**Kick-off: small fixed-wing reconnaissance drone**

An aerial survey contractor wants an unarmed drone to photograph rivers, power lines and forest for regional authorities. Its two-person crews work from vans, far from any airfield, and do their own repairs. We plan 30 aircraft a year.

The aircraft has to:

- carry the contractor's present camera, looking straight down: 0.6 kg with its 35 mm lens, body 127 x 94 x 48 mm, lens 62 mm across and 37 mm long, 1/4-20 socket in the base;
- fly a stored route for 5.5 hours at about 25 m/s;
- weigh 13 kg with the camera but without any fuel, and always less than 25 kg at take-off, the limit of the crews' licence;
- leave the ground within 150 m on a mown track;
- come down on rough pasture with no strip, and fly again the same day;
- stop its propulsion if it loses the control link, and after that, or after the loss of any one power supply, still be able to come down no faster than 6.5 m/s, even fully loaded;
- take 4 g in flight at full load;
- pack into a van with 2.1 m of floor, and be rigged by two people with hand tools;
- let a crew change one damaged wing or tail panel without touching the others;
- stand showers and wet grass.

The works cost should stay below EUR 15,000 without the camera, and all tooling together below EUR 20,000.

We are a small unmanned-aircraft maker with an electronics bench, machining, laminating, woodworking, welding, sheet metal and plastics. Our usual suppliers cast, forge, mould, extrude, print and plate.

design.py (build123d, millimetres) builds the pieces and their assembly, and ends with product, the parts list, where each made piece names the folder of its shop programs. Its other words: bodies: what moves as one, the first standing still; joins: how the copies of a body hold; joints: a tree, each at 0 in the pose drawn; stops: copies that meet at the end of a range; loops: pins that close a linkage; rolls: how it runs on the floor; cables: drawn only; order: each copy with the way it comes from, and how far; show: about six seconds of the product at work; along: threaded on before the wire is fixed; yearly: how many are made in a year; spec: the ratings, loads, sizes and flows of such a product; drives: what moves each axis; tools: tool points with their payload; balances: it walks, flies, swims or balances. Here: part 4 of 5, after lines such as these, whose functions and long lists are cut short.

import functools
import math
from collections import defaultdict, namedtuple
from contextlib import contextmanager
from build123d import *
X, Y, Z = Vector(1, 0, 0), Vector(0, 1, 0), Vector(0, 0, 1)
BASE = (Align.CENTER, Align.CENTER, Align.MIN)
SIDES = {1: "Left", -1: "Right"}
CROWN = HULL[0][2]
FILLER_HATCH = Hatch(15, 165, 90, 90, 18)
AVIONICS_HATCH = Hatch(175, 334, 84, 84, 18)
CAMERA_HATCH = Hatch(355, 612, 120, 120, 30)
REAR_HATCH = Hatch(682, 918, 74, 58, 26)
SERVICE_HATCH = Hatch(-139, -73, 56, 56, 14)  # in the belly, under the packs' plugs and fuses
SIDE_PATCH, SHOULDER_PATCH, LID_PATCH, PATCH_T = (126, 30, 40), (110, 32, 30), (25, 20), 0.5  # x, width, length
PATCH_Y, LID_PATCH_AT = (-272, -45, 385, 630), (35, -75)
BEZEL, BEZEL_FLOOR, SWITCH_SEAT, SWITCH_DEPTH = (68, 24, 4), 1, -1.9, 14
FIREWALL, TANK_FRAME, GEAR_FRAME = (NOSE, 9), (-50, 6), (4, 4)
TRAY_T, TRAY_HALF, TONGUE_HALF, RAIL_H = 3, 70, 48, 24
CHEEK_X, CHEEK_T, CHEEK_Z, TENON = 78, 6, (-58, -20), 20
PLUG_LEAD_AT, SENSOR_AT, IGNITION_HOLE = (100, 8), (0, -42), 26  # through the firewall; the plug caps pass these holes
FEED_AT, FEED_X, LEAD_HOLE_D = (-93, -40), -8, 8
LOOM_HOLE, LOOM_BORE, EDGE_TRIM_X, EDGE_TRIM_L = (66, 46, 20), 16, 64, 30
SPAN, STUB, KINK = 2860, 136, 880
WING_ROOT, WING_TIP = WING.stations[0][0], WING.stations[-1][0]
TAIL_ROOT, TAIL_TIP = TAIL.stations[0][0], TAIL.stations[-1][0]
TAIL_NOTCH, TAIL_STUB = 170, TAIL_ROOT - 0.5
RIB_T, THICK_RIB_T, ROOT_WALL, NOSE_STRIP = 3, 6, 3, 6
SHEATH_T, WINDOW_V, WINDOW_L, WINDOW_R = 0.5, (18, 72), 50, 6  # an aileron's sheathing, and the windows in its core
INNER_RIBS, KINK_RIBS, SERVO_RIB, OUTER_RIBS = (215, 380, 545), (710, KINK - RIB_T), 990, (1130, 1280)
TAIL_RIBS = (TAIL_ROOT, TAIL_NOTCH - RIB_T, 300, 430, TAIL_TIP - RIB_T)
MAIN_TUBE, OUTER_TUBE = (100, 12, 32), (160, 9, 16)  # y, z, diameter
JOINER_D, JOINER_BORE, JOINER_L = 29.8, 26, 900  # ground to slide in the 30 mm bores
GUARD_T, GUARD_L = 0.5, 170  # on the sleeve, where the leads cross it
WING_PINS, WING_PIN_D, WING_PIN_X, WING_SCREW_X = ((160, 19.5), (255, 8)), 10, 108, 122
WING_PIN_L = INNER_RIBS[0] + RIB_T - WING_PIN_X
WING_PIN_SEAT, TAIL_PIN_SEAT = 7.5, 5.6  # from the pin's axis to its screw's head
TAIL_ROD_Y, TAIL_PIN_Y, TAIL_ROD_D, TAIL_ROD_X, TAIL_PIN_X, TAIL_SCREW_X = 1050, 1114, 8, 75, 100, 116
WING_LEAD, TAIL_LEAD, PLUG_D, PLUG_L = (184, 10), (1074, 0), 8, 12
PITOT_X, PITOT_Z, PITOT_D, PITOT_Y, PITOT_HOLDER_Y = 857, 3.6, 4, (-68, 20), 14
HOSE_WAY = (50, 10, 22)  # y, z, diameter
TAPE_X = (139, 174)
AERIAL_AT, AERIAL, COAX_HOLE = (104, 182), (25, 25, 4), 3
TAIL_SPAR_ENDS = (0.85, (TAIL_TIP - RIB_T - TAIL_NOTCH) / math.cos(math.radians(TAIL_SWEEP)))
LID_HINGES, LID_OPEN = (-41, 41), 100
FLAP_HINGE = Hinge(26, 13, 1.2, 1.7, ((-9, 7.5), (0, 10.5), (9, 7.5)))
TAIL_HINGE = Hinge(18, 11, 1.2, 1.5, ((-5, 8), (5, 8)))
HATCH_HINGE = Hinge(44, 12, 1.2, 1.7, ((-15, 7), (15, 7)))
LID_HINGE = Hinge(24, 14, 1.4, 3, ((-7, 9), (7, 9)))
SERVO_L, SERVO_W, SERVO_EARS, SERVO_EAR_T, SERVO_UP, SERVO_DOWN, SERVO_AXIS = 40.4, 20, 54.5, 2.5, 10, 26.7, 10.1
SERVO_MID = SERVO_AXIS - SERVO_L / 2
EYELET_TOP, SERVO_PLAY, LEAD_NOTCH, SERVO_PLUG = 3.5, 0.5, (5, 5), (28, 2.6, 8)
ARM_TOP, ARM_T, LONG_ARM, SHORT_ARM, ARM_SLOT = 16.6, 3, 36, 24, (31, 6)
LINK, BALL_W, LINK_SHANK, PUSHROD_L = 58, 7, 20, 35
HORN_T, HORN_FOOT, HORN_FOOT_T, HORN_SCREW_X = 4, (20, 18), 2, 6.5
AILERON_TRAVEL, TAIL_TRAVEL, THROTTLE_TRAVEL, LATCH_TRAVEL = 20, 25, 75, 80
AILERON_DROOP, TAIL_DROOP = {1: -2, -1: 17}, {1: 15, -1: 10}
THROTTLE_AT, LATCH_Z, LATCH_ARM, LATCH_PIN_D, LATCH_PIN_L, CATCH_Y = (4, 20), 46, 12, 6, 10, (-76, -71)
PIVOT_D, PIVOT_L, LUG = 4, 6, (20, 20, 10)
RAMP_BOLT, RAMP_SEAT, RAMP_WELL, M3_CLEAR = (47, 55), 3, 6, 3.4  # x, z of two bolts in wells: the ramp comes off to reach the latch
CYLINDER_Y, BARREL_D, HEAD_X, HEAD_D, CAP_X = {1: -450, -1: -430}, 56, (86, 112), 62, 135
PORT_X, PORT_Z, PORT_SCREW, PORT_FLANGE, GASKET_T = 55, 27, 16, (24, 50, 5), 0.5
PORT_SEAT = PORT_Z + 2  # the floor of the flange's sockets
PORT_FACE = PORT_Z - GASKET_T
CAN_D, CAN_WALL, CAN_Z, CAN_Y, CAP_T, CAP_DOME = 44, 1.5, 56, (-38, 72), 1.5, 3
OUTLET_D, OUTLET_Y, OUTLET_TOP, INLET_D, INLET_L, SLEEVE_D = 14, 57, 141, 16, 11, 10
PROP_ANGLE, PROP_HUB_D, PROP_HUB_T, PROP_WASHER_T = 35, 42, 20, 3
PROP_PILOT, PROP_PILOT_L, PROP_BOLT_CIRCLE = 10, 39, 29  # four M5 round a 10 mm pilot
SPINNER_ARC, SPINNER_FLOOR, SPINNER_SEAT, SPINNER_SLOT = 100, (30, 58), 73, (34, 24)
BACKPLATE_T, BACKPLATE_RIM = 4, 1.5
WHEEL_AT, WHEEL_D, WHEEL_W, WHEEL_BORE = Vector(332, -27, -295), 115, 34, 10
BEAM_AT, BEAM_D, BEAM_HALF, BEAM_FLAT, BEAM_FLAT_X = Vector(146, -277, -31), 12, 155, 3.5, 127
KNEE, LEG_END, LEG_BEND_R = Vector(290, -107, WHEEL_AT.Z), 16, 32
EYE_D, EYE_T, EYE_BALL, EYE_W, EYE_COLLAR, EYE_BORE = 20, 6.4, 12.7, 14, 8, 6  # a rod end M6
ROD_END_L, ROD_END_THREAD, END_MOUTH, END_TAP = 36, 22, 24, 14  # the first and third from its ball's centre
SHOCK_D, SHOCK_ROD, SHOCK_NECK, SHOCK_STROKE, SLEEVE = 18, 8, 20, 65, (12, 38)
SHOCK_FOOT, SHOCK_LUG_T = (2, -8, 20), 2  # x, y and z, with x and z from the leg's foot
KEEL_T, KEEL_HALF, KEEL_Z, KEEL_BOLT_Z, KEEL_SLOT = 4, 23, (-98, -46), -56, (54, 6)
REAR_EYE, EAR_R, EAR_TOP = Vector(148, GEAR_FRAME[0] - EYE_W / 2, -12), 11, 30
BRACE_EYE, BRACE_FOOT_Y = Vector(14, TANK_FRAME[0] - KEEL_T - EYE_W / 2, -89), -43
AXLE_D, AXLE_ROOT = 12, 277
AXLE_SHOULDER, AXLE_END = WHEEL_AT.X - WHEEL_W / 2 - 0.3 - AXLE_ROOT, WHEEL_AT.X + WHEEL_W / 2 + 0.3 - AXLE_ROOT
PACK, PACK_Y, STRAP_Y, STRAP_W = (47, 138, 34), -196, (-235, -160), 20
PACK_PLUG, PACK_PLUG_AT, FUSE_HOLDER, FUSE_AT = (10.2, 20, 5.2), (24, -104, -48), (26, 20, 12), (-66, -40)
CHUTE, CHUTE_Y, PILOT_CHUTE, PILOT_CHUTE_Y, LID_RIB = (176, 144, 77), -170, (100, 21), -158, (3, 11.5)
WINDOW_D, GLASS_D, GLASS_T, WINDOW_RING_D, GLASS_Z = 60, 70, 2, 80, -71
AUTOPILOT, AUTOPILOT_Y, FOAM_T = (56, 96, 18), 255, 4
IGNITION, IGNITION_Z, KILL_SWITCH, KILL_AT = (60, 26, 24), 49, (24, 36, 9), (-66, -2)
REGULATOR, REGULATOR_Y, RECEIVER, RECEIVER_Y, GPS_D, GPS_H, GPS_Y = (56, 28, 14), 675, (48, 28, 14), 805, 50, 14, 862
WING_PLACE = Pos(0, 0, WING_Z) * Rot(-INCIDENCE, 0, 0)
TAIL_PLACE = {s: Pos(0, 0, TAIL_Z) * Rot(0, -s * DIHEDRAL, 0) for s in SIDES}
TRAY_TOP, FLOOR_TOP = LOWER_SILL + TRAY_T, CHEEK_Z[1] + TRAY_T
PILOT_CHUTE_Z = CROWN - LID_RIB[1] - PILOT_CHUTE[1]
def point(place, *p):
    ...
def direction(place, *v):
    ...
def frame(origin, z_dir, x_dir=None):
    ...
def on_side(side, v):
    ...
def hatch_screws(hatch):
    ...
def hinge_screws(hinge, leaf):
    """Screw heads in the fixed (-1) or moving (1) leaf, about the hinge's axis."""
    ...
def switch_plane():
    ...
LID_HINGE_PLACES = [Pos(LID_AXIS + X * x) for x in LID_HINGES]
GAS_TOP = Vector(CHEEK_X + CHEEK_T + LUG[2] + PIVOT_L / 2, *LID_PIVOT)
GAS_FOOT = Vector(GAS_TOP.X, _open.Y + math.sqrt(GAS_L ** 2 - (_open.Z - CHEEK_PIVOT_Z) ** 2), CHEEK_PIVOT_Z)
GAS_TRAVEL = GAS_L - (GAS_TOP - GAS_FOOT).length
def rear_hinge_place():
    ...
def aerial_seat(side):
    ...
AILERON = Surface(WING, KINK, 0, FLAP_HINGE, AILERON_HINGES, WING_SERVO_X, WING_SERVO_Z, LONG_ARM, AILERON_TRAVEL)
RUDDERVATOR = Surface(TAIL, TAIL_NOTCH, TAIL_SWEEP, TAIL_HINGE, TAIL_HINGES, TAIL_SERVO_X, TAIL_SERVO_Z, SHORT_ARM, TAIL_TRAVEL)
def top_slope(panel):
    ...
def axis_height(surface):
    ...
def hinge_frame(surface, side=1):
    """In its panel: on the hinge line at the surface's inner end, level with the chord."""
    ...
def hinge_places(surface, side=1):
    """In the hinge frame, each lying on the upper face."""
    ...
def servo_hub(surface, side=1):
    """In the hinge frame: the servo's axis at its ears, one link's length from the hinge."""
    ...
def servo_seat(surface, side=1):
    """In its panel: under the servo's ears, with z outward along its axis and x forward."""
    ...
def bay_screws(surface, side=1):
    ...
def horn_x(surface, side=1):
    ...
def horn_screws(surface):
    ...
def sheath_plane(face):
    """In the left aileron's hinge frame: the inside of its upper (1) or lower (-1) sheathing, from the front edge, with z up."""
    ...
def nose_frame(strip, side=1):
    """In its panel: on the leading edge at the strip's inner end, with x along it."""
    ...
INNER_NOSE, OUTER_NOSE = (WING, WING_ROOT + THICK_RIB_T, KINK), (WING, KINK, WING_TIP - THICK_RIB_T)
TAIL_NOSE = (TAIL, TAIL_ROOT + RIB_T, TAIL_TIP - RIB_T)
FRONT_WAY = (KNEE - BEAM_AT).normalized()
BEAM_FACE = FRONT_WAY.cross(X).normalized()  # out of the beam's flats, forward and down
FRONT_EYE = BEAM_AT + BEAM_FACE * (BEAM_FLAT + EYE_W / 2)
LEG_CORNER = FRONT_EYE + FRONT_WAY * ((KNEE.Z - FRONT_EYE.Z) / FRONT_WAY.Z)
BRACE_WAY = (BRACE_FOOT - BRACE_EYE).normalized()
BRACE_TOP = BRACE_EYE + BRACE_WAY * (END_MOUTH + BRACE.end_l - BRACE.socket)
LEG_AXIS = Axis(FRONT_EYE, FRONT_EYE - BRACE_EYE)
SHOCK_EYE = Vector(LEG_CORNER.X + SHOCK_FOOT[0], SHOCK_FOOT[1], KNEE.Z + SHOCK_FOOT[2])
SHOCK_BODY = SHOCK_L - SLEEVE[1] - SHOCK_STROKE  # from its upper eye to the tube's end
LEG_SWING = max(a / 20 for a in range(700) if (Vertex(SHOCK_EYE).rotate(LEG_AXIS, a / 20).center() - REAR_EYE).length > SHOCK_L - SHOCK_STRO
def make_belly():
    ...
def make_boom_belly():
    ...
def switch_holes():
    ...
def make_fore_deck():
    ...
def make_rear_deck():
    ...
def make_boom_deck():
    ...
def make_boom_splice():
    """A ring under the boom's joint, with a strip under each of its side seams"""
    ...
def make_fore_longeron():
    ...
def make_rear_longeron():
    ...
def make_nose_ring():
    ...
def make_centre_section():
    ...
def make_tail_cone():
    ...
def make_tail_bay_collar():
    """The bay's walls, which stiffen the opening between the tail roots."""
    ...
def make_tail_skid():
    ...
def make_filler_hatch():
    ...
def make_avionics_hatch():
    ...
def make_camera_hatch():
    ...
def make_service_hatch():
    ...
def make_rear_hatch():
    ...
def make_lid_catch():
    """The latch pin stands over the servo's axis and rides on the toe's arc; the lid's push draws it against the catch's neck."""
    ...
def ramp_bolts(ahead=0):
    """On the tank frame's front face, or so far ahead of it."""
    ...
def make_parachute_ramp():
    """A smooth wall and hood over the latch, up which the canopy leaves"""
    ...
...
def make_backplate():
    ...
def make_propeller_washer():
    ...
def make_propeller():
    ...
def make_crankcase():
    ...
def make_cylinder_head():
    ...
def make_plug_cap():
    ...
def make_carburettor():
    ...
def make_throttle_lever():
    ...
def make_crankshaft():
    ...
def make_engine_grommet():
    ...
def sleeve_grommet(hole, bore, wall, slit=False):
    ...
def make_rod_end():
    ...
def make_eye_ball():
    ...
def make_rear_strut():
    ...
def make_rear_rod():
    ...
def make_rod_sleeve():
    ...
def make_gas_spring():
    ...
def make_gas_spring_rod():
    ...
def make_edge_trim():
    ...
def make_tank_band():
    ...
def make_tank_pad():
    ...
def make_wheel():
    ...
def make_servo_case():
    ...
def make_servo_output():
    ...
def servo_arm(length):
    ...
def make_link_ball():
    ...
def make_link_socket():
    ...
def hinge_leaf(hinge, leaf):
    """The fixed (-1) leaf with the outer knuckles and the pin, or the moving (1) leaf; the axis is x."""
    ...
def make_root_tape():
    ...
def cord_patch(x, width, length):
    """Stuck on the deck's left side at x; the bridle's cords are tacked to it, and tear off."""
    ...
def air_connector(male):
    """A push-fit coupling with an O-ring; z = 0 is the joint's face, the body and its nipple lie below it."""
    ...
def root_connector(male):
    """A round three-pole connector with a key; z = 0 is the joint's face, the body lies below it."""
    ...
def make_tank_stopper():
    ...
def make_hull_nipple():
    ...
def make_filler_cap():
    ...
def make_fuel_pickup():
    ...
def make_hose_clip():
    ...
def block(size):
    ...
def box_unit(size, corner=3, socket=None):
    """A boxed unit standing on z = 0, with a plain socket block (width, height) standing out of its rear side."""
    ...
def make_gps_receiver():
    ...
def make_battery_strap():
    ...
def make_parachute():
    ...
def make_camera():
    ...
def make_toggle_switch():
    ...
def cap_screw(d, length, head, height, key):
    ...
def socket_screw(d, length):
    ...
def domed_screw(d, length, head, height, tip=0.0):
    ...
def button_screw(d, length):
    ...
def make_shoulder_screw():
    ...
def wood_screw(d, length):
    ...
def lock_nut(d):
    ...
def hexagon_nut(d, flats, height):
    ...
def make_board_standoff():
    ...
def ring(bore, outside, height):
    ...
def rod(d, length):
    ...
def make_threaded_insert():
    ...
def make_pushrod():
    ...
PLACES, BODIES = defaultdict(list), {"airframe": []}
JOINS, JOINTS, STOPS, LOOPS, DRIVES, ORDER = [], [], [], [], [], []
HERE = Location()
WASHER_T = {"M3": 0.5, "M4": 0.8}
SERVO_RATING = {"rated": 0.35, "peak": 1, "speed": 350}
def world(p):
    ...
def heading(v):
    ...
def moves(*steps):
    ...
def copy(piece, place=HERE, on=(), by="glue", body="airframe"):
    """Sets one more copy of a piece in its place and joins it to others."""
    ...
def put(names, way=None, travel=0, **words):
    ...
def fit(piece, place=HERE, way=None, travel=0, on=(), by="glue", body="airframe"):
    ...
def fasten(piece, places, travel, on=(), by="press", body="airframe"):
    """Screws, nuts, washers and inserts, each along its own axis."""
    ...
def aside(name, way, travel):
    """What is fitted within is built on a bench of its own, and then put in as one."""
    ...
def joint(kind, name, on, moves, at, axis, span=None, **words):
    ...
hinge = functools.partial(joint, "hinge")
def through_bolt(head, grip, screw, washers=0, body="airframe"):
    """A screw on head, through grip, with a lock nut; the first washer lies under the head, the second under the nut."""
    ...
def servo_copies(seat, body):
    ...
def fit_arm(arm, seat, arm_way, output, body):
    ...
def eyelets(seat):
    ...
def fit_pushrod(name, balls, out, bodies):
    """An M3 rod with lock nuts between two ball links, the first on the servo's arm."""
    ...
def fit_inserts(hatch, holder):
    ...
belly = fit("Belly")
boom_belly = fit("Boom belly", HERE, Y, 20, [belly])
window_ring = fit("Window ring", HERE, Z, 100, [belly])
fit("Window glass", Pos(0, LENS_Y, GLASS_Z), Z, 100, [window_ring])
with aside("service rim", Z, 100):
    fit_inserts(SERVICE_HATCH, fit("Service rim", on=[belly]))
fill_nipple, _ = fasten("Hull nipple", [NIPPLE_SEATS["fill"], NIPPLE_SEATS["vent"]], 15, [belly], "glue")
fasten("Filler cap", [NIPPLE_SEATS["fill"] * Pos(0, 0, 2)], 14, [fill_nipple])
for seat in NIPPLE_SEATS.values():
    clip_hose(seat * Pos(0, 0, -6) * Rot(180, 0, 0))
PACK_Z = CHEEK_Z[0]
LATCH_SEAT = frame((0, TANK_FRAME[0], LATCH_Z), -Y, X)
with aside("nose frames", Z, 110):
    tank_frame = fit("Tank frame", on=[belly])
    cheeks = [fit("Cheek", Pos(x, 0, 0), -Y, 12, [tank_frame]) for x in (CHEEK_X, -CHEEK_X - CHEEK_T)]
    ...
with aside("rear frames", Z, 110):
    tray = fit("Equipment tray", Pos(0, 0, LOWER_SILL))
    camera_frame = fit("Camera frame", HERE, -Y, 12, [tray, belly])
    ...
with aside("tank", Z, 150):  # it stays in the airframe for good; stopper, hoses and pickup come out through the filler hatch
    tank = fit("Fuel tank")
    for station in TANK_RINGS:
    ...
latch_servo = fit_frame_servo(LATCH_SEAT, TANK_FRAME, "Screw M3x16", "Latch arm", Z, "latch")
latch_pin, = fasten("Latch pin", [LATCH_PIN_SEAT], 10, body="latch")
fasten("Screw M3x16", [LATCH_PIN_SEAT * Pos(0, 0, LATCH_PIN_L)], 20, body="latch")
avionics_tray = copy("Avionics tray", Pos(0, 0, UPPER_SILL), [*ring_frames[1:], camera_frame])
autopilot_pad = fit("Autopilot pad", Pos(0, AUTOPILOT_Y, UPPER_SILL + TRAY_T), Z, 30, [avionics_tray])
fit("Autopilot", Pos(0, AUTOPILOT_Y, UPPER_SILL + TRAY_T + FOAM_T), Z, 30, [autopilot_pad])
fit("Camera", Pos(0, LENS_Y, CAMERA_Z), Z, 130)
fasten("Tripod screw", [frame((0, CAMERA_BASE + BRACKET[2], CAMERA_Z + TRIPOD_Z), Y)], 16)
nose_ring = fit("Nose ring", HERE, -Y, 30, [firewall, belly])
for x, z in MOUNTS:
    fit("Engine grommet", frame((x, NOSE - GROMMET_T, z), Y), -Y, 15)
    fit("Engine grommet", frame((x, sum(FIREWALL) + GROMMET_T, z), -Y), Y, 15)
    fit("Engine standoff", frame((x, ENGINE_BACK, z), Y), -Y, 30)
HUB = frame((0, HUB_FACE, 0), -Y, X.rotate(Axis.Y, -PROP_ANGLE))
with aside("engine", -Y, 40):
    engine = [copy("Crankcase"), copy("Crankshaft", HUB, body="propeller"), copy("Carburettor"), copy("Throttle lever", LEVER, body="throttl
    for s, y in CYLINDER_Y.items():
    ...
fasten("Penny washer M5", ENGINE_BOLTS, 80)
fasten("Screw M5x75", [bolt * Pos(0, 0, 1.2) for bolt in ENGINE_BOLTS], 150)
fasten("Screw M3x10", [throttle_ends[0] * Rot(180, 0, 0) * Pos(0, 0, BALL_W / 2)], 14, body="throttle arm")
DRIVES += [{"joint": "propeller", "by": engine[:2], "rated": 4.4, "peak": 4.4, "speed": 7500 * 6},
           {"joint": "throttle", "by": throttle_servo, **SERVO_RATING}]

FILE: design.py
for s, y in CYLINDER_Y.items():
    port = Pos(s * PORT_X, y, 0)
    fit("Exhaust gasket", port * Pos(0, 0, PORT_FACE), Z, 10)  # the flange's screws squeeze it from 0.6 to 0.5; drawn squeezed
    with aside(f"{SIDES[s].lower()} silencer", Z, 20):  # the caps are TIG welded on last, and the whole is aged
        with aside(f"{SIDES[s].lower()} silencer's pipes", None, 0):  # furnace brazed, with a ring of filler at each socket
            can = fit("Silencer can", port * Pos(0, 0, CAN_Z))
            pipes = [fit("Silencer inlet", port * Pos(0, 0, PORT_SEAT), -Z, 12, [can], "braze")]
            pipes += [fit("Silencer sleeve", port * Pos(0, k * PORT_SCREW, PORT_SEAT), Z, 55, [can], "braze") for k in SIDES]
            fit("Silencer flange", port * Pos(0, 0, PORT_Z), -Z, 10, pipes, "braze")
            fit("Silencer outlet", port * Pos(0, OUTLET_Y, OUTLET_FOOT), Z, 12, [can], "braze")
        for end, way in zip(CAN_Y, (-Y, Y)):
            fit("Silencer cap", port * frame((0, end - way.Y * CAP_T, CAN_Z), way), way, 10, [can], "weld")
    fasten("Screw M4x12", [port * Pos(0, k * PORT_SCREW, PORT_SEAT) for k in SIDES], 65)

# ---- Batteries and decks. The packs are charged where they lie, by their plugs under the service hatch
for s in SIDES:
    fit("Battery pack", Pos(s * (PACK[0] + 0.6) / 2, PACK_Y, PACK_Z), Z, 130)
    fit("Pack plug", Pos(on_side(s, Vector(PACK_PLUG_AT))), Z, 130)  # it hangs on its leads
for y in STRAP_Y:
    put([copy("Battery strap", Pos(0, y, PACK_Z + (PACK[2] - TRAY_T) / 2), ["Battery tray-1", "Battery pack-1", "Battery pack-2"], "tie")], in_place="wound")
fit("Parachute ramp", HERE, Z, 100)
fasten("Screw M3x16", ramp_bolts(RAMP_SEAT), 50)
for back in ramp_bolts(-TANK_FRAME[1]):
    fasten("Washer M3", [back * Rot(180, 0, 0)], 9)
    fasten("Nut M3", [back * Rot(180, 0, 0) * Pos(0, 0, WASHER_T["M3"])], 8)
tail_cone = fit("Tail cone", HERE, Z, 130, [boom_belly])
fit("Tail bay collar", HERE, Z, 55, [tail_cone])
fit("Tail skid", HERE, -Z, 20, [tail_cone])
with aside("fore deck", Z, 100):
    fore_deck = fit("Fore deck", on=[belly, firewall, tank_frame, nose_ring, *fore_longerons])
    lid_rim = fit("Lid rim", HERE, -Z, 80, [fore_deck])
with aside("centre section", Z, 100):
    centre = fit("Centre section", on=[belly, fore_deck, lid_rim, *ring_frames, camera_frame])
    sleeve = fit("Centre sleeve", WING_PLACE * frame((-STUB, *MAIN_TUBE[:2]), X), X, 2 * STUB + 10, [centre])
    put([copy("Sleeve guard", WING_PLACE * frame((-GUARD_L / 2, *MAIN_TUBE[:2]), X), [sleeve])], in_place="wound")
    fit("Air socket", WING_PLACE * frame((STUB, *HOSE_WAY[:2]), X), X, 24, [centre])
    for s in SIDES:
        fit("Root socket", WING_PLACE * frame((s * STUB, *WING_LEAD), s * X, Y), s * X, 16, [centre])
        fasten("Patch aerial", [aerial_seat(s)], 10, [centre], "glue")
    for hatch in (FILLER_HATCH, AVIONICS_HATCH):
        fit_inserts(hatch, centre)
with aside("rear deck", Z, 100):
    rear_deck = fit("Rear deck", on=[belly, centre, camera_frame, anchor_frame, splice, *rear_longerons])
    fit_inserts(CAMERA_HATCH, fit("Camera rim", HERE, -Z, 80, [rear_deck]))
with aside("boom deck", Z, 100):
    boom_deck = fit("Boom deck", on=[boom_belly, rear_deck, splice, tail_frame, tail_cone])
    fit_inserts(REAR_HATCH, fit("Rear rim", HERE, -Z, 80, [boom_deck]))
fit("Switch bezel", HERE, switch_plane().z_dir, 10, [rear_deck, boom_deck])
for hole in switch_holes():
    put([copy("Toggle switch", hole * Pos(0, 0, SWITCH_SEAT))], path=moves(direction(hole, -Z) * 25, Vector(-80, 100, 15), Z * 70))  # through the rear hatch
    fasten("Switch nut", [hole * Pos(0, 0, BEZEL_FLOOR)], 18)
for piece, y, deck in (("Shoulder patch", PATCH_Y[0], fore_deck), ("Side patch", PATCH_Y[1], fore_deck),
                       ("Side patch", PATCH_Y[2], rear_deck), ("Shoulder patch", PATCH_Y[3], rear_deck)):
    fit(piece, Pos(0, y, 0), X + Z, 10, [deck])


# ---- The legs
def eye_place(centre, shank, bolt):
    """Of an eye whose shank points one way, with its bore as near to the bolt's way as that allows."""
    return frame(centre, bolt - shank * bolt.dot(shank), shank)


fit("Gear beam", frame((0, BEAM_AT.Y, BEAM_AT.Z), BEAM_FACE, X), X, 2 * BEAM_HALF, cheeks)
WHEELS = []
for s, hand in SIDES.items():
    side = hand.lower()
    leg, shock, piston = f"{side} leg", f"{side} shock strut", f"{side} shock rod"
    front_eye, front_way, brace_eye, brace_way, rear_eye, shock_eye = (
        on_side(s, v) for v in (FRONT_EYE, FRONT_WAY, BRACE_EYE, BRACE_WAY, REAR_EYE, SHOCK_EYE))
    axle = frame((s * AXLE_ROOT, WHEEL_AT.Y, WHEEL_AT.Z), s * X)
    with aside(leg, Vector(0, -0.6, -0.8), 40):  # TIG welded in a jig, and painted before the rod ends go in
        strut = fit(f"{hand} front strut", body=leg)
        fit("Strut end", frame(front_eye + front_way * END_MOUTH, front_way), -front_way, 15, [strut], "weld", leg)
        brace = fit("Brace", frame(on_side(s, BRACE_TOP), brace_way), -brace_way, 15, [strut], "weld", leg)
        fit("Brace end", frame(brace_eye + brace_way * END_MOUTH, brace_way), -brace_way, 10, [brace], "weld", leg)
        fit("Axle", axle, s * X, 30, [strut], "weld", leg)
        for k in (-1, 1):
            foot = (s * LEG_CORNER.X, SHOCK_EYE.Y + k * (EYE_W + SHOCK_LUG_T) / 2, KNEE.Z)
            fit("Shock lug", frame(foot, Z, s * X), Y, 40, [strut], "weld", leg)
        for name, centre_of_eye, way, bolt in (("front", front_eye, front_way, BEAM_FACE), ("brace's", brace_eye, brace_way, -Y)):
            with aside(f"{side} {name} rod end", -way, 16):
                put([copy("Rod end", eye_place(centre_of_eye, way, bolt), body=leg), copy("Rod end ball", frame(centre_of_eye, bolt))])
                fit("Thin nut M6", frame(centre_of_eye + way * END_MOUTH, -way), way, 18, body=leg)
    fasten("Button screw M6x25", [frame(front_eye + BEAM_FACE * EYE_W / 2, BEAM_FACE)], 28)
    through_bolt(frame(brace_eye - Y * EYE_W / 2, -Y), EYE_W + KEEL_T, "Button screw M6x30")
    down = (shock_eye - rear_eye).normalized()
    telescope = [copy("Rear strut", eye_place(rear_eye, down, Y), body=shock), copy("Rear rod", eye_place(rear_eye, down, Y), body=piston),
                 copy("Rod sleeve", eye_place(shock_eye, -down, Y), body=piston)]
    put([*telescope, copy("Shock ball", frame(rear_eye, Y)), copy("Shock ball", frame(shock_eye, Y), body=leg)], s * X + Z / 2, 40)
    through_bolt(frame(rear_eye - Y * EYE_W / 2, -Y), EYE_W + GEAR_FRAME[1], "Button screw M6x30")
    through_bolt(frame(shock_eye + Y * (EYE_W / 2 + SHOCK_LUG_T), Y), EYE_W + 2 * SHOCK_LUG_T, "Button screw M6x30", body=leg)
    WHEELS.append([f"{side} wheel", fit("Wheel", frame(on_side(s, WHEEL_AT), s * X), s * X, 40, body=f"{side} wheel")])
    fasten("Penny washer M4", [axle * Pos(0, 0, AXLE_END)], 10, body=leg)
    fasten("Button screw M4x10", [axle * Pos(0, 0, AXLE_END + 1.2)], 14, body=leg)
    hinge(leg, "airframe", leg, front_eye, s * on_side(s, LEG_AXIS.direction), (0, LEG_SWING), holds_by=telescope[:2])
    joint("ball", shock, "airframe", shock, rear_eye, Y, {"tilt": [-20, 20], "lean": [-20, 20], "turn": [-30, 30]})
    joint("slide", piston, shock, piston, rear_eye + down * SHOCK_BODY, -down, (0, SHOCK_STROKE))
    hinge(f"{side} wheel", leg, f"{side} wheel", on_side(s, WHEEL_AT), X)
    LOOPS.append({"type": "ball", "between": [piston, leg], "at": world(shock_eye), "axis": heading(Y)})
    STOPS += [{"joint": leg, "at": 0, "between": telescope[1::-1]}, {"joint": leg, "at": LEG_SWING, "between": telescope[::-2]}]


# ---- The wings and tail panels
def fit_surface_servo(kind, surface, panel, side, droop, arm):
    """The servo is screwed to its hatch, and goes up into the panel with it."""
    name, base, seat = f"{SIDES[side].lower()} {kind}", panel * hinge_frame(surface, side), panel * servo_seat(surface, side)
    with aside(f"{name} servo hatch", direction(panel, -Z), 45):
        fit(f"{SIDES[side]} {kind} servo hatch", panel)
        with aside(f"{name} servo", direction(panel, Z), 50):
            servo = servo_copies(seat, f"{name} arm")
            put(servo)
            fit_arm(arm, seat, direction(base * Rot(-droop, 0, 0), -Z), servo[1], f"{name} arm")
        fasten("Servo screw", eyelets(seat), 12)
    fasten("Wood screw", [panel * screw for screw in bay_screws(surface, side)], 10)
    hinge(f"{name} servo", "airframe", f"{name} arm", seat.position, direction(base, X), (droop - surface.travel, droop + surface.travel))
    DRIVES.append({"joint": name, "by": servo, **SERVO_RATING})


def servo_plug(surface, panel, side):
    """Where a servo's plug hangs on its lead, beside the hatch."""
    return panel * servo_seat(surface, side) * Pos(SERVO_MID, 0, -SERVO_DOWN - 12)

def fit_surface(kind, surface, base, side, droop):
    """An aileron or ruddervator with its horn, hinges and pushrod."""
    name, piece = f"{SIDES[side].lower()} {kind.lower()}", f"{SIDES[side]} {kind.lower()}"
    axis, out = Pos(0, 0, axis_height(surface)), direction(base, side * X)
    swing = Rot(-droop, 0, 0)
    hung = base * axis * swing * axis.inverse()
    horn = hung * Pos(horn_x(surface, side), 0, 0)
    with aside(name, direction(base * Rot(-top_slope(surface.panel) / 2, 0, 0), Y), 30):
        underside = flap = fit(piece, hung, body=name)
        if surface == AILERON:
            for sheet, face in (("Upper aileron sheet", 1), ("Lower aileron sheet", -1)):
                turned = HERE if side > 0 else Pos(0, 0, face * SHEATH_T) * Rot(0, 180, 0)
                underside = fit(sheet, hung * sheath_plane(face) * turned, direction(hung, Z * face), 10, [flap], body=name)
        fit(f"{kind} horn", horn, direction(hung, -Z), 10, [underside], body=name)
        fasten("Wood screw", [horn * screw for screw in horn_screws(surface)], 10, body=name)
        for place in hinge_places(surface, side):
            put([copy(f"{kind} hinge", base * place), copy(f"{kind} hinge leaf", hung * place, body=name)], direction(hung * place, Z), 10)
            fasten("Wood screw", [hung * place * screw for screw in hinge_screws(surface.hinge, 1)], 10, body=name)
    fasten("Wood screw", [base * place * screw for place in hinge_places(surface, side) for screw in hinge_screws(surface.hinge, -1)], 10)
    across_link = Pos(side * (ARM_TOP + BALL_W / 2), 0, 0)
    hubs = [Pos(servo_hub(surface, side)), Pos(servo_hub(surface, side).X, 0, 0) * axis]
    ends = fit_pushrod(name, [point(base * hub * across_link * swing, 0, 0, -surface.arm) for hub in hubs], out, [f"{name} arm", name])
    fasten("Screw M3x10", [ends[0] * Pos(0, 0, BALL_W / 2)], 14, body=f"{name} arm")
    through_bolt(ends[1] * Pos(0, 0, BALL_W / 2), BALL_W + HORN_T, "Screw M3x16", body=name)
    hinge(name, "airframe", name, (base * axis).position, direction(base, X), (droop - surface.travel, droop + surface.travel))


def rib_place(panel_place, side, x, thickness=RIB_T):
    return panel_place * Pos(x if side > 0 else -x - thickness, 0, 0)


def spanwise(panel_place, side, x, y, z=0):
    """The place of a tube or pin that runs outward from x."""
    return panel_place * frame((side * x, y, z), side * X, Z)


# The joiner lies loose in the centre sleeve, so that either wing comes off without the other
fit("Wing joiner", spanwise(WING_PLACE, 1, -JOINER_L / 2, *MAIN_TUBE[:2]), X, JOINER_L / 2 + STUB + 10, [sleeve], "rests")


for s, hand in SIDES.items():
    side, out = hand.lower(), s * X
    base, up = WING_PLACE * hinge_frame(AILERON, s), direction(WING_PLACE, Z)
    with aside(f"{side} wing", out, JOINER_L / 2 + STUB + 10):
        main_tube = fit("Main spar tube", spanwise(WING_PLACE, s, WING_ROOT, *MAIN_TUBE[:2]))
        fit("Joiner stop", spanwise(WING_PLACE, s, JOINER_L / 2 + 1, *MAIN_TUBE[:2]), -out, JOINER_L / 2, [main_tube])
        ribs = [fit("Root rib", rib_place(WING_PLACE, s, WING_ROOT, THICK_RIB_T), out, KINK - STUB, [main_tube])]
        ribs += [fit("Inner rib", rib_place(WING_PLACE, s, x), out, KINK - x + 5, [main_tube]) for x in INNER_RIBS]
        kink_ribs = [fit("Kink rib", rib_place(WING_PLACE, s, x), out, KINK - x + 5, [main_tube]) for x in KINK_RIBS]
        outer_tube = fit("Outer spar tube", spanwise(WING_PLACE, s, KINK_RIBS[0], *OUTER_TUBE[:2]), out, KINK - KINK_RIBS[0] + 5, kink_ribs)
        for y, z in WING_PINS:
            fit("Wing pin", spanwise(WING_PLACE, s, WING_PIN_X, y, z), -out, WING_PIN_L, ribs[:2])
        fit("Root plug", WING_PLACE * frame((s * WING_ROOT, *WING_LEAD), -out, Y), -out, 16, ribs[:1])
        outer_ribs = [fit(piece, rib_place(WING_PLACE, s, x), out, WING_TIP - x, [outer_tube])
                      for piece, x in zip(("Servo rib", "Middle rib", "Outer rib"), (SERVO_RIB, *OUTER_RIBS))]
        spar = fit(f"{hand} hinge spar", base, Y, 20, [kink_ribs[1], *outer_ribs])
        tip_rib = fit("Tip rib", rib_place(WING_PLACE, s, WING_TIP - THICK_RIB_T, THICK_RIB_T), out, 10, [outer_tube, spar])
        if s > 0:
            holder = fit("Pitot holder", WING_PLACE * Pos(PITOT_X, PITOT_HOLDER_Y, PITOT_Z), -Y, 30, kink_ribs[1:])
            fit("Air plug", WING_PLACE * frame((WING_ROOT, *HOSE_WAY[:2]), -out), -out, 24, ribs[:1])
        noses = [fit(f"{hand} inner nose strip", WING_PLACE * nose_frame(INNER_NOSE, s), -Y, 20, [*ribs, *kink_ribs])]
        noses += [fit(f"{hand} outer nose strip", WING_PLACE * nose_frame(OUTER_NOSE, s), -Y, 20, [*noses, tip_rib])]
        inside = [*ribs, *kink_ribs, *outer_ribs, spar, tip_rib, *noses]
        rim = fit(f"{hand} aileron servo rim", WING_PLACE, -up, 20, [spar])
        fit("Servo plug", servo_plug(AILERON, WING_PLACE, s) * Pos(0, 0, -SERVO_PLUG[2] / 2), up, 30)
        lower = fit(f"{hand} lower wing skin", WING_PLACE, -up, 50, [*inside, rim])
        upper = fit(f"{hand} upper wing skin", WING_PLACE, up, 50, [*inside, lower])
        if s > 0:
            fit("Pitot tube", WING_PLACE * frame((PITOT_X, PITOT_Y[0], PITOT_Z), Y), direction(WING_PLACE, -Y), 45, [holder])
        fit_surface_servo("aileron", AILERON, WING_PLACE, s, AILERON_DROOP[s], "Long servo arm")
        fit_surface("Aileron", AILERON, base, s, AILERON_DROOP[s])
    fasten("Screw M4x12", [WING_PLACE * Pos(s * WING_SCREW_X, y, z + WING_PIN_SEAT) for y, z in WING_PINS], 20)
    put([copy("Root tape", rib_place(WING_PLACE, s, TAPE_X[0], TAPE_X[1] - TAPE_X[0]), [upper, lower])], in_place="wound")

for s, hand in SIDES.items():
    side, panel = hand.lower(), TAIL_PLACE[s]
    base, out, up = panel * hinge_frame(RUDDERVATOR, s), direction(panel, s * X), direction(panel, Z)
    fit("Root socket", panel * frame((s * TAIL_STUB, *TAIL_LEAD), s * X, Y), out, 16, [tail_cone])
    with aside(f"{side} tail panel", out, 60):
        tail_rod = fit("Tail rod", spanwise(panel, s, TAIL_ROD_X, TAIL_ROD_Y))
        ribs = [fit(piece, rib_place(panel, s, x), out, TAIL_RIBS[2] - x + 10, [tail_rod])
                for piece, x in zip(("Tail root rib", "Tail pin rib", "Tail rod rib"), TAIL_RIBS)]
        fit("Tail pin", spanwise(panel, s, TAIL_PIN_X, TAIL_PIN_Y), -out, TAIL_NOTCH - TAIL_PIN_X, ribs[:2])
        fit("Root plug", panel * frame((s * TAIL_ROOT, *TAIL_LEAD), -s * X, Y), -out, 16, ribs[:1])
        spar = fit("Tail spar", base * Pos(0 if s > 0 else -sum(TAIL_SPAR_ENDS), 0, 0), Y, 15, ribs[1:])
        inside = [*ribs, spar, fit("Tail outer rib", rib_place(panel, s, TAIL_RIBS[3]), up, 20, [spar]),
                  fit("Tail tip rib", rib_place(panel, s, TAIL_RIBS[4]), out, 10, [spar])]
        inside += [fit("Tail nose strip", panel * nose_frame(TAIL_NOSE, s) * Rot(0, 90 - 90 * s, 0), -Y, 20, [ribs[0], inside[-1]])]
        rim = fit(f"{hand} ruddervator servo rim", panel, -up, 20, [spar])
        fit("Servo plug", servo_plug(RUDDERVATOR, panel, s) * Pos(0, 0, -SERVO_PLUG[2] / 2), up, 30)
        lower = fit(f"{hand} lower tail skin", panel, -up, 35, [*inside, rim])
        upper = fit(f"{hand} upper tail skin", panel, up, 35, [*inside, lower])
        fit(f"{hand} blister", panel, up, 25, [upper])
        fit_surface_servo("ruddervator", RUDDERVATOR, panel, s, TAIL_DROOP[s], "Short servo arm")
        fit_surface("Ruddervator", RUDDERVATOR, base, s, TAIL_DROOP[s])
    fasten("Screw M3x8", [panel * Pos(s * TAIL_SCREW_X, TAIL_PIN_Y, TAIL_PIN_SEAT)], 14)

# ---- Parachute, hatches and propeller
floor = fit("Parachute floor", Pos(0, 0, CHEEK_Z[1]), Z, 100, cheeks, "rests")
parachute = fit("Parachute", Pos(0, CHUTE_Y, FLOOR_TOP), Z, 100, [floor], "rests")
# The pilot chute's spring starts the lid, the gas springs carry it on and hold it open, and the pilot chute draws the canopy out; both stay packed
fit("Pilot chute", Pos(0, PILOT_CHUTE_Y, PILOT_CHUTE_Z), Z, 40, [parachute], "rests")
for piece, hatch in (("Filler hatch", FILLER_HATCH), ("Avionics hatch", AVIONICS_HATCH), ("Camera hatch", CAMERA_HATCH), ("Rear hatch", REAR_HATCH),
                     ("Service hatch", SERVICE_HATCH)):
    fit(piece, HERE, -Z if hatch == SERVICE_HATCH else Z, 45)
    fasten("Button screw M3x8", hatch_screws(hatch), 12)
put([copy("Hatch hinge", rear_hinge_place()), copy("Hatch hinge leaf", rear_hinge_place())], Z, 10)
fasten("Wood screw", [rear_hinge_place() * screw for leaf in SIDES for screw in hinge_screws(HATCH_HINGE, leaf)], 10)

hinge("latch", "airframe", "latch", LATCH_SEAT.position, Y, (0, LATCH_TRAVEL))
catch = copy("Lid catch", body="lid")  # bonded to the lid as it hangs on the shut latch
hinge("lid", "airframe", "lid", LID_HINGE_PLACES[0].position, X, (0, LID_OPEN), after={"latch": LATCH_TRAVEL}, holds_by=[latch_pin, catch])
lid_lugs = []
for s, cheek in zip(SIDES, cheeks):
    barrel, piston = f"{SIDES[s].lower()} gas spring", f"{SIDES[s].lower()} gas spring rod"
    top, foot = on_side(s, GAS_TOP), on_side(s, GAS_FOOT)
    down = (foot - top).normalized()
    with aside(barrel, Z, 130):  # it is tied short until the lid is on
        spring = [copy("Gas spring", frame(top, X, down), body=barrel), copy("Gas spring rod", frame(top - down * GAS_TRAVEL, X, down), body=piston)]
        put(spring)
        for pivot, body, on in ((foot, "airframe", [cheek]), (top, "lid", [])):
            seat = frame(pivot - s * X * PIVOT_L / 2, s * X, Y)
            with aside(f"{barrel}'s lug on the {body}", -s * X, 10):
                lug = fit("Spring lug", seat, on=on, body=body)
                fasten("Threaded insert", [seat], 10, [lug], body=body)
            fasten("Shoulder screw", [seat], 16, body=body)
    lid_lugs.append(lug)
    hinge(piston, "airframe", piston, foot, X)
    joint("slide", barrel, piston, barrel, top, -down, (0, GAS_TRAVEL), after={"latch": LATCH_TRAVEL})
    LOOPS.append({"between": [barrel, "lid"], "at": world(top), "axis": heading(X)})
STOPS.append({"joint": "lid", "at": LID_OPEN, "between": spring})
put([catch], path=moves(-X * 10, Z * 80))
lid = fit("Parachute lid", HERE, Z, 45, [catch, *lid_lugs], body="lid")
fit("Lid patch", Pos(*LID_PATCH_AT, CROWN), Z, 10, [lid], body="lid")
for place in LID_HINGE_PLACES:
    put([copy("Lid hinge", place), copy("Lid hinge leaf", place, body="lid")], Z, 10)
    for leaf, body in ((-1, "airframe"), (1, "lid")):
        fasten("Wood screw", [place * screw for screw in hinge_screws(LID_HINGE, leaf)], 10, body=body)
DRIVES.append({"joint": "latch", "by": latch_servo, **SERVO_RATING})

PROP_FRONT = BACKPLATE_T + PROP_HUB_T
for piece, z in (("Backplate", 0), ("Propeller", BACKPLATE_T), ("Propeller washer", PROP_FRONT)):
    fasten(piece, [HUB * Pos(0, 0, z)], PROP_PILOT_L + 5, body="propeller")
PROP_BOLTS = [HUB * Pos(0, 0, PROP_FRONT + PROP_WASHER_T) * bolt for bolt in PolarLocations(PROP_BOLT_CIRCLE / 2, 4, 45).local_locations]
fasten("Screw M5x40", PROP_BOLTS, 45, body="propeller")
fasten("Spinner", [HUB * Pos(0, 0, BACKPLATE_RIM)], 45, body="propeller")
fasten("Screw M4x45", [HUB * Pos(0, 0, BACKPLATE_RIM + SPINNER_SEAT)], 55, body="propeller")


def placed(piece, shape):
    return [place * shape for place in PLACES[piece]]


if __name__ == "__main__":
    assembly = Compound(children=[
        *placed("Belly", make_belly()),  # Belly
        *placed("Boom belly", make_boom_belly()),  # Boom belly
        *placed("Window ring", make_window_ring()),  # Window ring
        *placed("Window glass", rod(GLASS_D, GLASS_T)),  # Window glass
        *placed("Service rim", make_service_rim()),  # Service rim
        *placed("Hull nipple", make_hull_nipple()),  # Hull nipple
        *placed("Tank frame", make_tank_frame()),  # Tank frame
        *placed("Cheek", make_cheek()),  # Cheek
        *placed("Firewall", make_firewall()),  # Firewall
        *placed("Fore longeron", make_fore_longeron()),  # Fore longeron
        *placed("Battery tray", make_battery_tray()),  # Battery tray
        *placed("Keel lug", make_keel_lug()),  # Keel lug
        *placed("Washer M4", ring(4.3, 9, 0.8)),  # Washer M4
        *placed("Button screw M4x20", button_screw(4, 20)),  # Button screw M4x20
        *placed("Nut M4", lock_nut(4)),  # Nut M4
        *placed("Tank pad", make_tank_pad()),  # Tank pad
        *placed("Lead grommet", sleeve_grommet(LEAD_HOLE_D, 5.2, FIREWALL[1])),  # Lead grommet
        *placed("Split grommet", sleeve_grommet(IGNITION_HOLE, 5.2, FIREWALL[1], slit=True)),  # Split grommet
        *placed("Loom grommet", sleeve_grommet(LOOM_HOLE[2], LOOM_BORE, TANK_FRAME[1])),  # Loom grommet
        *placed("Fuse holder", box_unit(FUSE_HOLDER)),  # Fuse holder
        *placed("Bridle anchor", make_bridle_anchor()),  # Bridle anchor
        *placed("Anchor backing", make_anchor_backing()),  # Anchor backing
        *placed("Button screw M4x25", button_screw(4, 25)),  # Button screw M4x25
        *placed("Servo", make_servo_case()),  # Servo
        *placed("Servo output", make_servo_output()),  # Servo output
        *placed("Washer M3", ring(3.2, 7, 0.5)),  # Washer M3
        *placed("Screw M3x18", socket_screw(3, 18)),  # Screw M3x18
        *placed("Nut M3", lock_nut(3)),  # Nut M3
        *placed("Short servo arm", servo_arm(SHORT_ARM)),  # Short servo arm
        *placed("Ignition unit", box_unit(IGNITION, socket=(10, 5))),  # Ignition unit
        *placed("Kill switch", box_unit(KILL_SWITCH, 2)),  # Kill switch
        *placed("Equipment tray", make_equipment_tray()),  # Equipment tray
        *placed("Camera frame", make_camera_frame()),  # Camera frame
        *placed("Anchor frame", make_anchor_frame()),  # Anchor frame
        *placed("Boom splice", make_boom_splice()),  # Boom splice
        *placed("Tail frame", make_tail_frame()),  # Tail frame
        *placed("Rear longeron", make_rear_longeron()),  # Rear longeron
        *placed("Tray rail", make_tray_rail()),  # Tray rail
        *placed("Camera pad", make_camera_pad()),  # Camera pad
        *placed("Camera plate", make_camera_plate()),  # Camera plate
        *placed("Camera bracket", make_camera_bracket()),  # Camera bracket
        *placed("Board standoff", make_board_standoff()),  # Board standoff
        *placed("Button screw M3x8", button_screw(3, 8)),  # Button screw M3x8
        *placed("Servo board", make_servo_board()),  # Servo board
        *placed("Button screw M3x6", button_screw(3, 6)),  # Button screw M3x6
        *placed("Regulator", box_unit(REGULATOR)),  # Regulator
        *placed("Radio receiver", box_unit(RECEIVER, socket=(26, 8))),  # Radio receiver
        *placed("Satellite receiver", make_gps_receiver()),  # Satellite receiver
        *placed("Fuel tank", make_fuel_tank()),  # Fuel tank
        *placed("Tank band", make_tank_band()),  # Tank band
        *placed("Gear frame", make_gear_frame()),  # Gear frame
        *placed("Spar frame", make_spar_frame()),  # Spar frame
        *placed("Edge trim", make_edge_trim()),  # Edge trim
        *placed("Filler cap", make_filler_cap()),  # Filler cap
        *placed("Hose clip", make_hose_clip()),  # Hose clip
        *placed("Fuel pickup", make_fuel_pickup()),  # Fuel pickup
        *placed("Tank stopper", make_tank_stopper()),  # Tank stopper
        *placed("Screw M3x16", socket_screw(3, 16)),  # Screw M3x16
        *placed("Latch arm", servo_arm(LATCH_ARM)),  # Latch arm
        *placed("Latch pin", ring(3.2, 6, LATCH_PIN_L)),  # Latch pin
        *placed("Thin nut M3", hexagon_nut(3, 5.5, 1.5)),  # Thin nut M3
        *placed("Avionics tray", make_avionics_tray()),  # Avionics tray
        *placed("Autopilot pad", make_autopilot_pad()),  # Autopilot pad
        *placed("Autopilot", box_unit(AUTOPILOT, socket=(30, 6))),  # Autopilot
        *placed("Camera", make_camera()),  # Camera
        *placed("Tripod screw", cap_screw(6.35, 11, 9.5, 6.35, 4.76)),  # Tripod screw
        *placed("Nose ring", make_nose_ring()),  # Nose ring
        *placed("Engine grommet", make_engine_grommet()),  # Engine grommet
        *placed("Engine standoff", make_engine_standoff()),  # Engine standoff
        *placed("Crankcase", make_crankcase()),  # Crankcase
        *placed("Crankshaft", make_crankshaft()),  # Crankshaft
        *placed("Carburettor", make_carburettor()),  # Carburettor
        *placed("Throttle lever", make_throttle_lever()),  # Throttle lever
        *placed("Cylinder head", make_cylinder_head()),  # Cylinder head
        *placed("Plug cap", make_plug_cap()),  # Plug cap
        *placed("Pushrod", make_pushrod()),  # Pushrod
        *placed("Link socket", make_link_socket()),  # Link socket
        *placed("Link ball", make_link_ball()),  # Link ball
        *placed("Screw M3x10", socket_screw(3, 10)),  # Screw M3x10
        *placed("Penny washer M5", ring(5.3, 20, 1.2)),  # Penny washer M5
        *placed("Screw M5x75", socket_screw(5, 75)),  # Screw M5x75
        *placed("Exhaust gasket", port_plate(GASKET_T)),  # Exhaust gasket
        *placed("Silencer can", make_silencer_can()),  # Silencer can
        *placed("Silencer inlet", make_silencer_inlet()),  # Silencer inlet
        *placed("Silencer sleeve", make_silencer_sleeve()),  # Silencer sleeve
        *placed("Silencer flange", make_silencer_flange()),  # Silencer flange
        *placed("Silencer outlet", make_silencer_outlet()),  # Silencer outlet
        *placed("Silencer cap", make_silencer_cap()),  # Silencer cap
        *placed("Screw M4x12", socket_screw(4, 12)),  # Screw M4x12
        *placed("Battery pack", box_unit(PACK)),  # Battery pack
        *placed("Pack plug", block(PACK_PLUG)),  # Pack plug
        *placed("Battery strap", make_battery_strap()),  # Battery strap
        *placed("Parachute ramp", make_parachute_ramp()),  # Parachute ramp
        *placed("Tail cone", make_tail_cone()),  # Tail cone
        *placed("Tail bay collar", make_tail_bay_collar()),  # Tail bay collar
        *placed("Tail skid", make_tail_skid()),  # Tail skid
        *placed("Fore deck", make_fore_deck()),  # Fore deck
        *placed("Lid rim", make_lid_rim()),  # Lid rim
        *placed("Centre section", make_centre_section()),  # Centre section
        *placed("Centre sleeve", tube(MAIN_TUBE[2], 1, 2 * STUB)),  # Centre sleeve
        *placed("Sleeve guard", ring(MAIN_TUBE[2], MAIN_TUBE[2] + 2 * GUARD_T, GUARD_L)),  # Sleeve guard
        *placed("Air socket", air_connector(male=False)),  # Air socket
        *placed("Root socket", root_connector(male=False)),  # Root socket
        *placed("Patch aerial", box_unit(AERIAL, 2)),  # Patch aerial
        *placed("Threaded insert", make_threaded_insert()),  # Threaded insert
        *placed("Rear deck", make_rear_deck()),  # Rear deck
        *placed("Camera rim", make_camera_rim()),  # Camera rim
        *placed("Boom deck", make_boom_deck()),  # Boom deck
        *placed("Rear rim", make_rear_rim()),  # Rear rim
        *placed("Switch bezel", make_switch_bezel()),  # Switch bezel
        *placed("Toggle switch", make_toggle_switch()),  # Toggle switch
        *placed("Switch nut", hexagon_nut(6, 8, 2)),  # Switch nut
        *placed("Shoulder patch", cord_patch(*SHOULDER_PATCH)),  # Shoulder patch
        *placed("Side patch", cord_patch(*SIDE_PATCH)),  # Side patch
        *placed("Gear beam", make_gear_beam()),  # Gear beam
        *placed("Left front strut", make_left_front_strut()),  # Left front strut
        *placed("Axle", make_axle()),  # Axle
        *placed("Strut end", make_strut_end()),  # Strut end
        *placed("Brace end", make_brace_end()),  # Brace end
        *placed("Shock lug", make_shock_lug()),  # Shock lug
        *placed("Rod end", make_rod_end()),  # Rod end
        *placed("Rod end ball", make_eye_ball()),  # Rod end ball
        *placed("Thin nut M6", hexagon_nut(6, 10, 3)),  # Thin nut M6
        *placed("Rear rod", make_rear_rod()),  # Rear rod
        *placed("Rod sleeve", make_rod_sleeve()),  # Rod sleeve
        *placed("Rear strut", make_rear_strut()),  # Rear strut
        *placed("Shock ball", make_eye_ball()),  # Shock ball
        *placed("Brace", make_brace()),  # Brace
        *placed("Button screw M6x25", button_screw(6, 25)),  # Button screw M6x25
        *placed("Button screw M6x30", button_screw(6, 30)),  # Button screw M6x30
        *placed("Nut M6", lock_nut(6)),  # Nut M6
        *placed("Wheel", make_wheel()),  # Wheel
        *placed("Penny washer M4", ring(4.3, 16, 1.2)),  # Penny washer M4
        *placed("Button screw M4x10", button_screw(4, 10)),  # Button screw M4x10
        *placed("Right front strut", make_right_front_strut()),  # Right front strut
        *placed("Main spar tube", tube(MAIN_TUBE[2], 1, KINK - WING_ROOT)),  # Main spar tube
        *placed("Wing joiner", make_wing_joiner()),  # Wing joiner
        *placed("Joiner stop", make_joiner_stop()),  # Joiner stop
        *placed("Root rib", make_root_rib()),  # Root rib
        *placed("Inner rib", make_inner_rib()),  # Inner rib
        *placed("Kink rib", make_kink_rib()),  # Kink rib
        *placed("Outer spar tube", tube(OUTER_TUBE[2], 1, WING_TIP - THICK_RIB_T - KINK_RIBS[0])),  # Outer spar tube
        *placed("Wing pin", make_wing_pin()),  # Wing pin
        *placed("Root plug", root_connector(male=True)),  # Root plug
        *placed("Servo rib", make_servo_rib()),  # Servo rib
        *placed("Middle rib", make_middle_rib()),  # Middle rib
        *placed("Outer rib", make_outer_rib()),  # Outer rib
        *placed("Left hinge spar", make_left_hinge_spar()),  # Left hinge spar
        *placed("Tip rib", make_tip_rib()),  # Tip rib
        *placed("Left aileron servo rim", make_left_aileron_servo_rim()),  # Left aileron servo rim
        *placed("Servo plug", block(SERVO_PLUG)),  # Servo plug
        *placed("Pitot holder", make_pitot_holder()),  # Pitot holder
        *placed("Air plug", air_connector(male=True)),  # Air plug
        *placed("Left inner nose strip", make_left_inner_nose_strip()),  # Left inner nose strip
        *placed("Left outer nose strip", make_left_outer_nose_strip()),  # Left outer nose strip
        *placed("Left lower wing skin", make_left_lower_wing_skin()),  # Left lower wing skin
        *placed("Left upper wing skin", make_left_upper_wing_skin()),  # Left upper wing skin
        *placed("Pitot tube", make_pitot_tube()),  # Pitot tube
        *placed("Left aileron servo hatch", make_left_aileron_servo_hatch()),  # Left aileron servo hatch
        *placed("Long servo arm", servo_arm(LONG_ARM)),  # Long servo arm
        *placed("Servo screw", domed_screw(2.9, 9.5, 5.5, 2.4, tip=2.3)),  # Servo screw
        *placed("Wood screw", wood_screw(2, 8)),  # Wood screw
        *placed("Left aileron", make_left_aileron()),  # Left aileron
        *placed("Upper aileron sheet", make_upper_aileron_sheet()),  # Upper aileron sheet
        *placed("Lower aileron sheet", make_lower_aileron_sheet()),  # Lower aileron sheet
        *placed("Aileron horn", make_aileron_horn()),  # Aileron horn
        *placed("Aileron hinge", hinge_leaf(FLAP_HINGE, -1)),  # Aileron hinge
        *placed("Aileron hinge leaf", hinge_leaf(FLAP_HINGE, 1)),  # Aileron hinge leaf
        *placed("Root tape", make_root_tape()),  # Root tape
        *placed("Right hinge spar", make_right_hinge_spar()),  # Right hinge spar
        *placed("Right inner nose strip", make_right_inner_nose_strip()),  # Right inner nose strip
        *placed("Right outer nose strip", make_right_outer_nose_strip()),  # Right outer nose strip
        *placed("Right aileron servo rim", make_right_aileron_servo_rim()),  # Right aileron servo rim
        *placed("Right lower wing skin", make_right_lower_wing_skin()),  # Right lower wing skin
        *placed("Right upper wing skin", make_right_upper_wing_skin()),  # Right upper wing skin
        *placed("Right aileron servo hatch", make_right_aileron_servo_hatch()),  # Right aileron servo hatch
        *placed("Right aileron", make_right_aileron()),  # Right aileron
        *placed("Tail rod", rod(TAIL_ROD_D, TAIL_RIBS[2] + RIB_T - TAIL_ROD_X)),  # Tail rod
        *placed("Tail root rib", make_tail_root_rib()),  # Tail root rib
        *placed("Tail pin rib", make_tail_pin_rib()),  # Tail pin rib
        *placed("Tail rod rib", make_tail_rod_rib()),  # Tail rod rib
        *placed("Tail pin", make_tail_pin()),  # Tail pin
        *placed("Tail spar", make_tail_spar()),  # Tail spar
        *placed("Tail outer rib", make_tail_outer_rib()),  # Tail outer rib
        *placed("Tail tip rib", make_tail_tip_rib()),  # Tail tip rib
        *placed("Tail nose strip", make_tail_nose_strip()),  # Tail nose strip
        *placed("Left ruddervator servo rim", make_left_ruddervator_servo_rim()),  # Left ruddervator servo rim
        *placed("Left lower tail skin", make_left_lower_tail_skin()),  # Left lower tail skin
        *placed("Left upper tail skin", make_left_upper_tail_skin()),  # Left upper tail skin
        *placed("Left blister", make_left_blister()),  # Left blister
        *placed("Left ruddervator servo hatch", make_left_ruddervator_servo_hatch()),  # Left ruddervator servo hatch
        *placed("Left ruddervator", make_left_ruddervator()),  # Left ruddervator
        *placed("Ruddervator horn", make_ruddervator_horn()),  # Ruddervator horn
        *placed("Ruddervator hinge", hinge_leaf(TAIL_HINGE, -1)),  # Ruddervator hinge
        *placed("Ruddervator hinge leaf", hinge_leaf(TAIL_HINGE, 1)),  # Ruddervator hinge leaf
        *placed("Screw M3x8", socket_screw(3, 8)),  # Screw M3x8
        *placed("Right ruddervator servo rim", make_right_ruddervator_servo_rim()),  # Right ruddervator servo rim
        *placed("Right lower tail skin", make_right_lower_tail_skin()),  # Right lower tail skin
        *placed("Right upper tail skin", make_right_upper_tail_skin()),  # Right upper tail skin
        *placed("Right blister", make_right_blister()),  # Right blister

        *placed("Right ruddervator servo hatch", make_right_ruddervator_servo_hatch()),  # Right ruddervator servo hatch
        *placed("Right ruddervator", make_right_ruddervator()),  # Right ruddervator
        *placed("Parachute floor", make_parachute_floor()),  # Parachute floor
        *placed("Parachute", make_parachute()),  # Parachute
        *placed("Pilot chute", rod(*PILOT_CHUTE)),  # Pilot chute
        *placed("Filler hatch", make_filler_hatch()),  # Filler hatch
        *placed("Avionics hatch", make_avionics_hatch()),  # Avionics hatch
        *placed("Camera hatch", make_camera_hatch()),  # Camera hatch
        *placed("Rear hatch", make_rear_hatch()),  # Rear hatch
        *placed("Service hatch", make_service_hatch()),  # Service hatch
        *placed("Hatch hinge", hinge_leaf(HATCH_HINGE, -1)),  # Hatch hinge
        *placed("Hatch hinge leaf", hinge_leaf(HATCH_HINGE, 1)),  # Hatch hinge leaf
        *placed("Gas spring", make_gas_spring()),  # Gas spring
        *placed("Gas spring rod", make_gas_spring_rod()),  # Gas spring rod
        *placed("Spring lug", make_spring_lug()),  # Spring lug
        *placed("Shoulder screw", make_shoulder_screw()),  # Shoulder screw
        *placed("Lid catch", make_lid_catch()),  # Lid catch
        *placed("Parachute lid", make_parachute_lid()),  # Parachute lid
        *placed("Lid patch", Box(*LID_PATCH, PATCH_T, align=BASE)),  # Lid patch
        *placed("Lid hinge", hinge_leaf(LID_HINGE, -1)),  # Lid hinge
        *placed("Lid hinge leaf", hinge_leaf(LID_HINGE, 1)),  # Lid hinge leaf
        *placed("Backplate", make_backplate()),  # Backplate
        *placed("Propeller", make_propeller()),  # Propeller
        *placed("Propeller washer", make_propeller_washer()),  # Propeller washer
        *placed("Screw M5x40", socket_screw(5, 40)),  # Screw M5x40
        *placed("Spinner", make_spinner()),  # Spinner
        *placed("Screw M4x45", socket_screw(4, 45)),  # Screw M4x45
    ])

SKY = "#b4d7e8 paint"  # fuel-proof polyurethane, inside and out
FULL_WEIGHT, SHOCK_LOAD = 20 * 9.81, 770  # N: with 5.3 kg of fuel, and the most that a shock strut passes at its wheel
ENGINE, SERVO, BALL_LINK = "two-stroke petrol engine, opposed twin, 50 cc, 3.2 kW", "standard servo 40 x 20, metal gears, two ball bearings, 1 N m, 6 V 2 A, with fail-safe position", "ball link M3"
GAS_SPRING = "gas spring with eyes 3/10, stroke 80, length 215, 80 N, with damped end stop"
SHOCK = "gas-charged oil shock strut 8/18 with ball eyes, stroke 65, 200 N spring, blow-off valve: 1150 N from 0.5 to 3.5 m/s"
ROD_END = "rod end M6, male, bore 6, ball 14 wide, tilts 20 deg, 7 kN"
AILERON_HINGE, RUDDERVATOR_HINGE, REAR_HINGE = (f"pinned nylon hinge {h.width} x {2 * h.leaf}, countersunk" for h in (FLAP_HINGE, TAIL_HINGE, HATCH_HINGE))
STEEL_HINGE = f"pinned stainless hinge {LID_HINGE.width} x {2 * LID_HINGE.leaf}, countersunk"


def made(material, finish, *names, **words):
    return {name: {"folder": name.lower().replace(" ", "_"), "material": material, "finish": finish, **words} for name in names}


def both(*names):
    return [f"{hand} {name}" for name in names for hand in SIDES.values()]


def bought(name, material, finish, grams, **words):
    return {"bought": name, "material": material, "finish": finish, "grams": grams, **words}


def tapped(d, *holes):
    """Threads of a bought part, each from its mouth to its end."""
    return [{"male": False, "d": d, "pitch": {3: 0.5, 4: 0.7, 5: 0.8, 6: 0.75, 6.35: 1.27}[d], "from": list(a), "to": list(b)} for a, b in holes]


PIECES = {
    **made("ABS", SKY, "Belly", "Boom belly", "Fore deck", "Rear deck", "Boom deck", "Upper aileron sheet", "Lower aileron sheet",
           *both("upper wing skin", "lower wing skin", "upper tail skin", "lower tail skin")),
    **made("PA12", SKY, "Centre section", "Tail cone", "Nose ring", "Parachute lid", "Filler hatch", "Avionics hatch", "Camera hatch",
           "Rear hatch", "Service hatch", "Switch bezel", "Aileron horn", "Ruddervator horn", *both("blister", "aileron servo hatch", "ruddervator servo hatch")),
    **made("PA12", "dark grey plastic", "Lid rim", "Camera rim", "Rear rim", "Window ring", "Tail bay collar", "Tail skid", "Lid catch",
           "Service rim", "Boom splice", "Parachute ramp", "Spring lug", "Pitot holder", *both("aileron servo rim", "ruddervator servo rim")),
    **made("plywood", "black paint", "Firewall"),
    **made("plywood", SKY, "Tip rib", "Tail tip rib"),
    **made("plywood", "plywood", "Tank frame", "Camera frame", "Anchor frame", "Tail frame", "Cheek", "Battery tray",
           "Parachute floor", "Avionics tray", "Equipment tray", "Camera bracket", "Root rib", "Inner rib", "Kink rib", "Servo rib", "Middle rib",
           "Outer rib", "Tail root rib", "Tail pin rib", "Tail rod rib", "Tail outer rib", "Tray rail", "Camera plate", "Joiner stop"),
    **made("spruce", "spruce", "Fore longeron", "Rear longeron", "Tail nose strip", *both("inner nose strip", "outer nose strip")),
    **made("spruce", SKY, "Tail spar", *both("hinge spar", "aileron", "ruddervator")),
    **made("aluminium 7075-T6", SKY, "Gear frame", "Keel lug"),
    **made("aluminium 7075-T6", "dark grey paint", "Bridle anchor", "Anchor backing"),
    **made("aluminium 7075-T6", "aluminium", "Gear beam", "Spar frame"),
    **made("aluminium 6061-T6", "aluminium", "Wing pin", "Tail pin", "Engine standoff", "Backplate", "Propeller washer"),
    **made("aluminium 6061-T6", "polished aluminium", "Spinner"),
    **made("aluminium 6061-T6", "#b9b2a4 aluminium", "Silencer can", "Silencer cap", "Silencer flange", "Silencer inlet", "Silencer sleeve"),
    **made("aluminium 6061-T6", "#4a443c aluminium", "Silencer outlet"),  # the silencers are bare, and stain with heat
    **made("structural steel S355", SKY, *both("front strut"), "Strut end", "Brace", "Brace end", "Shock lug", "Axle"),
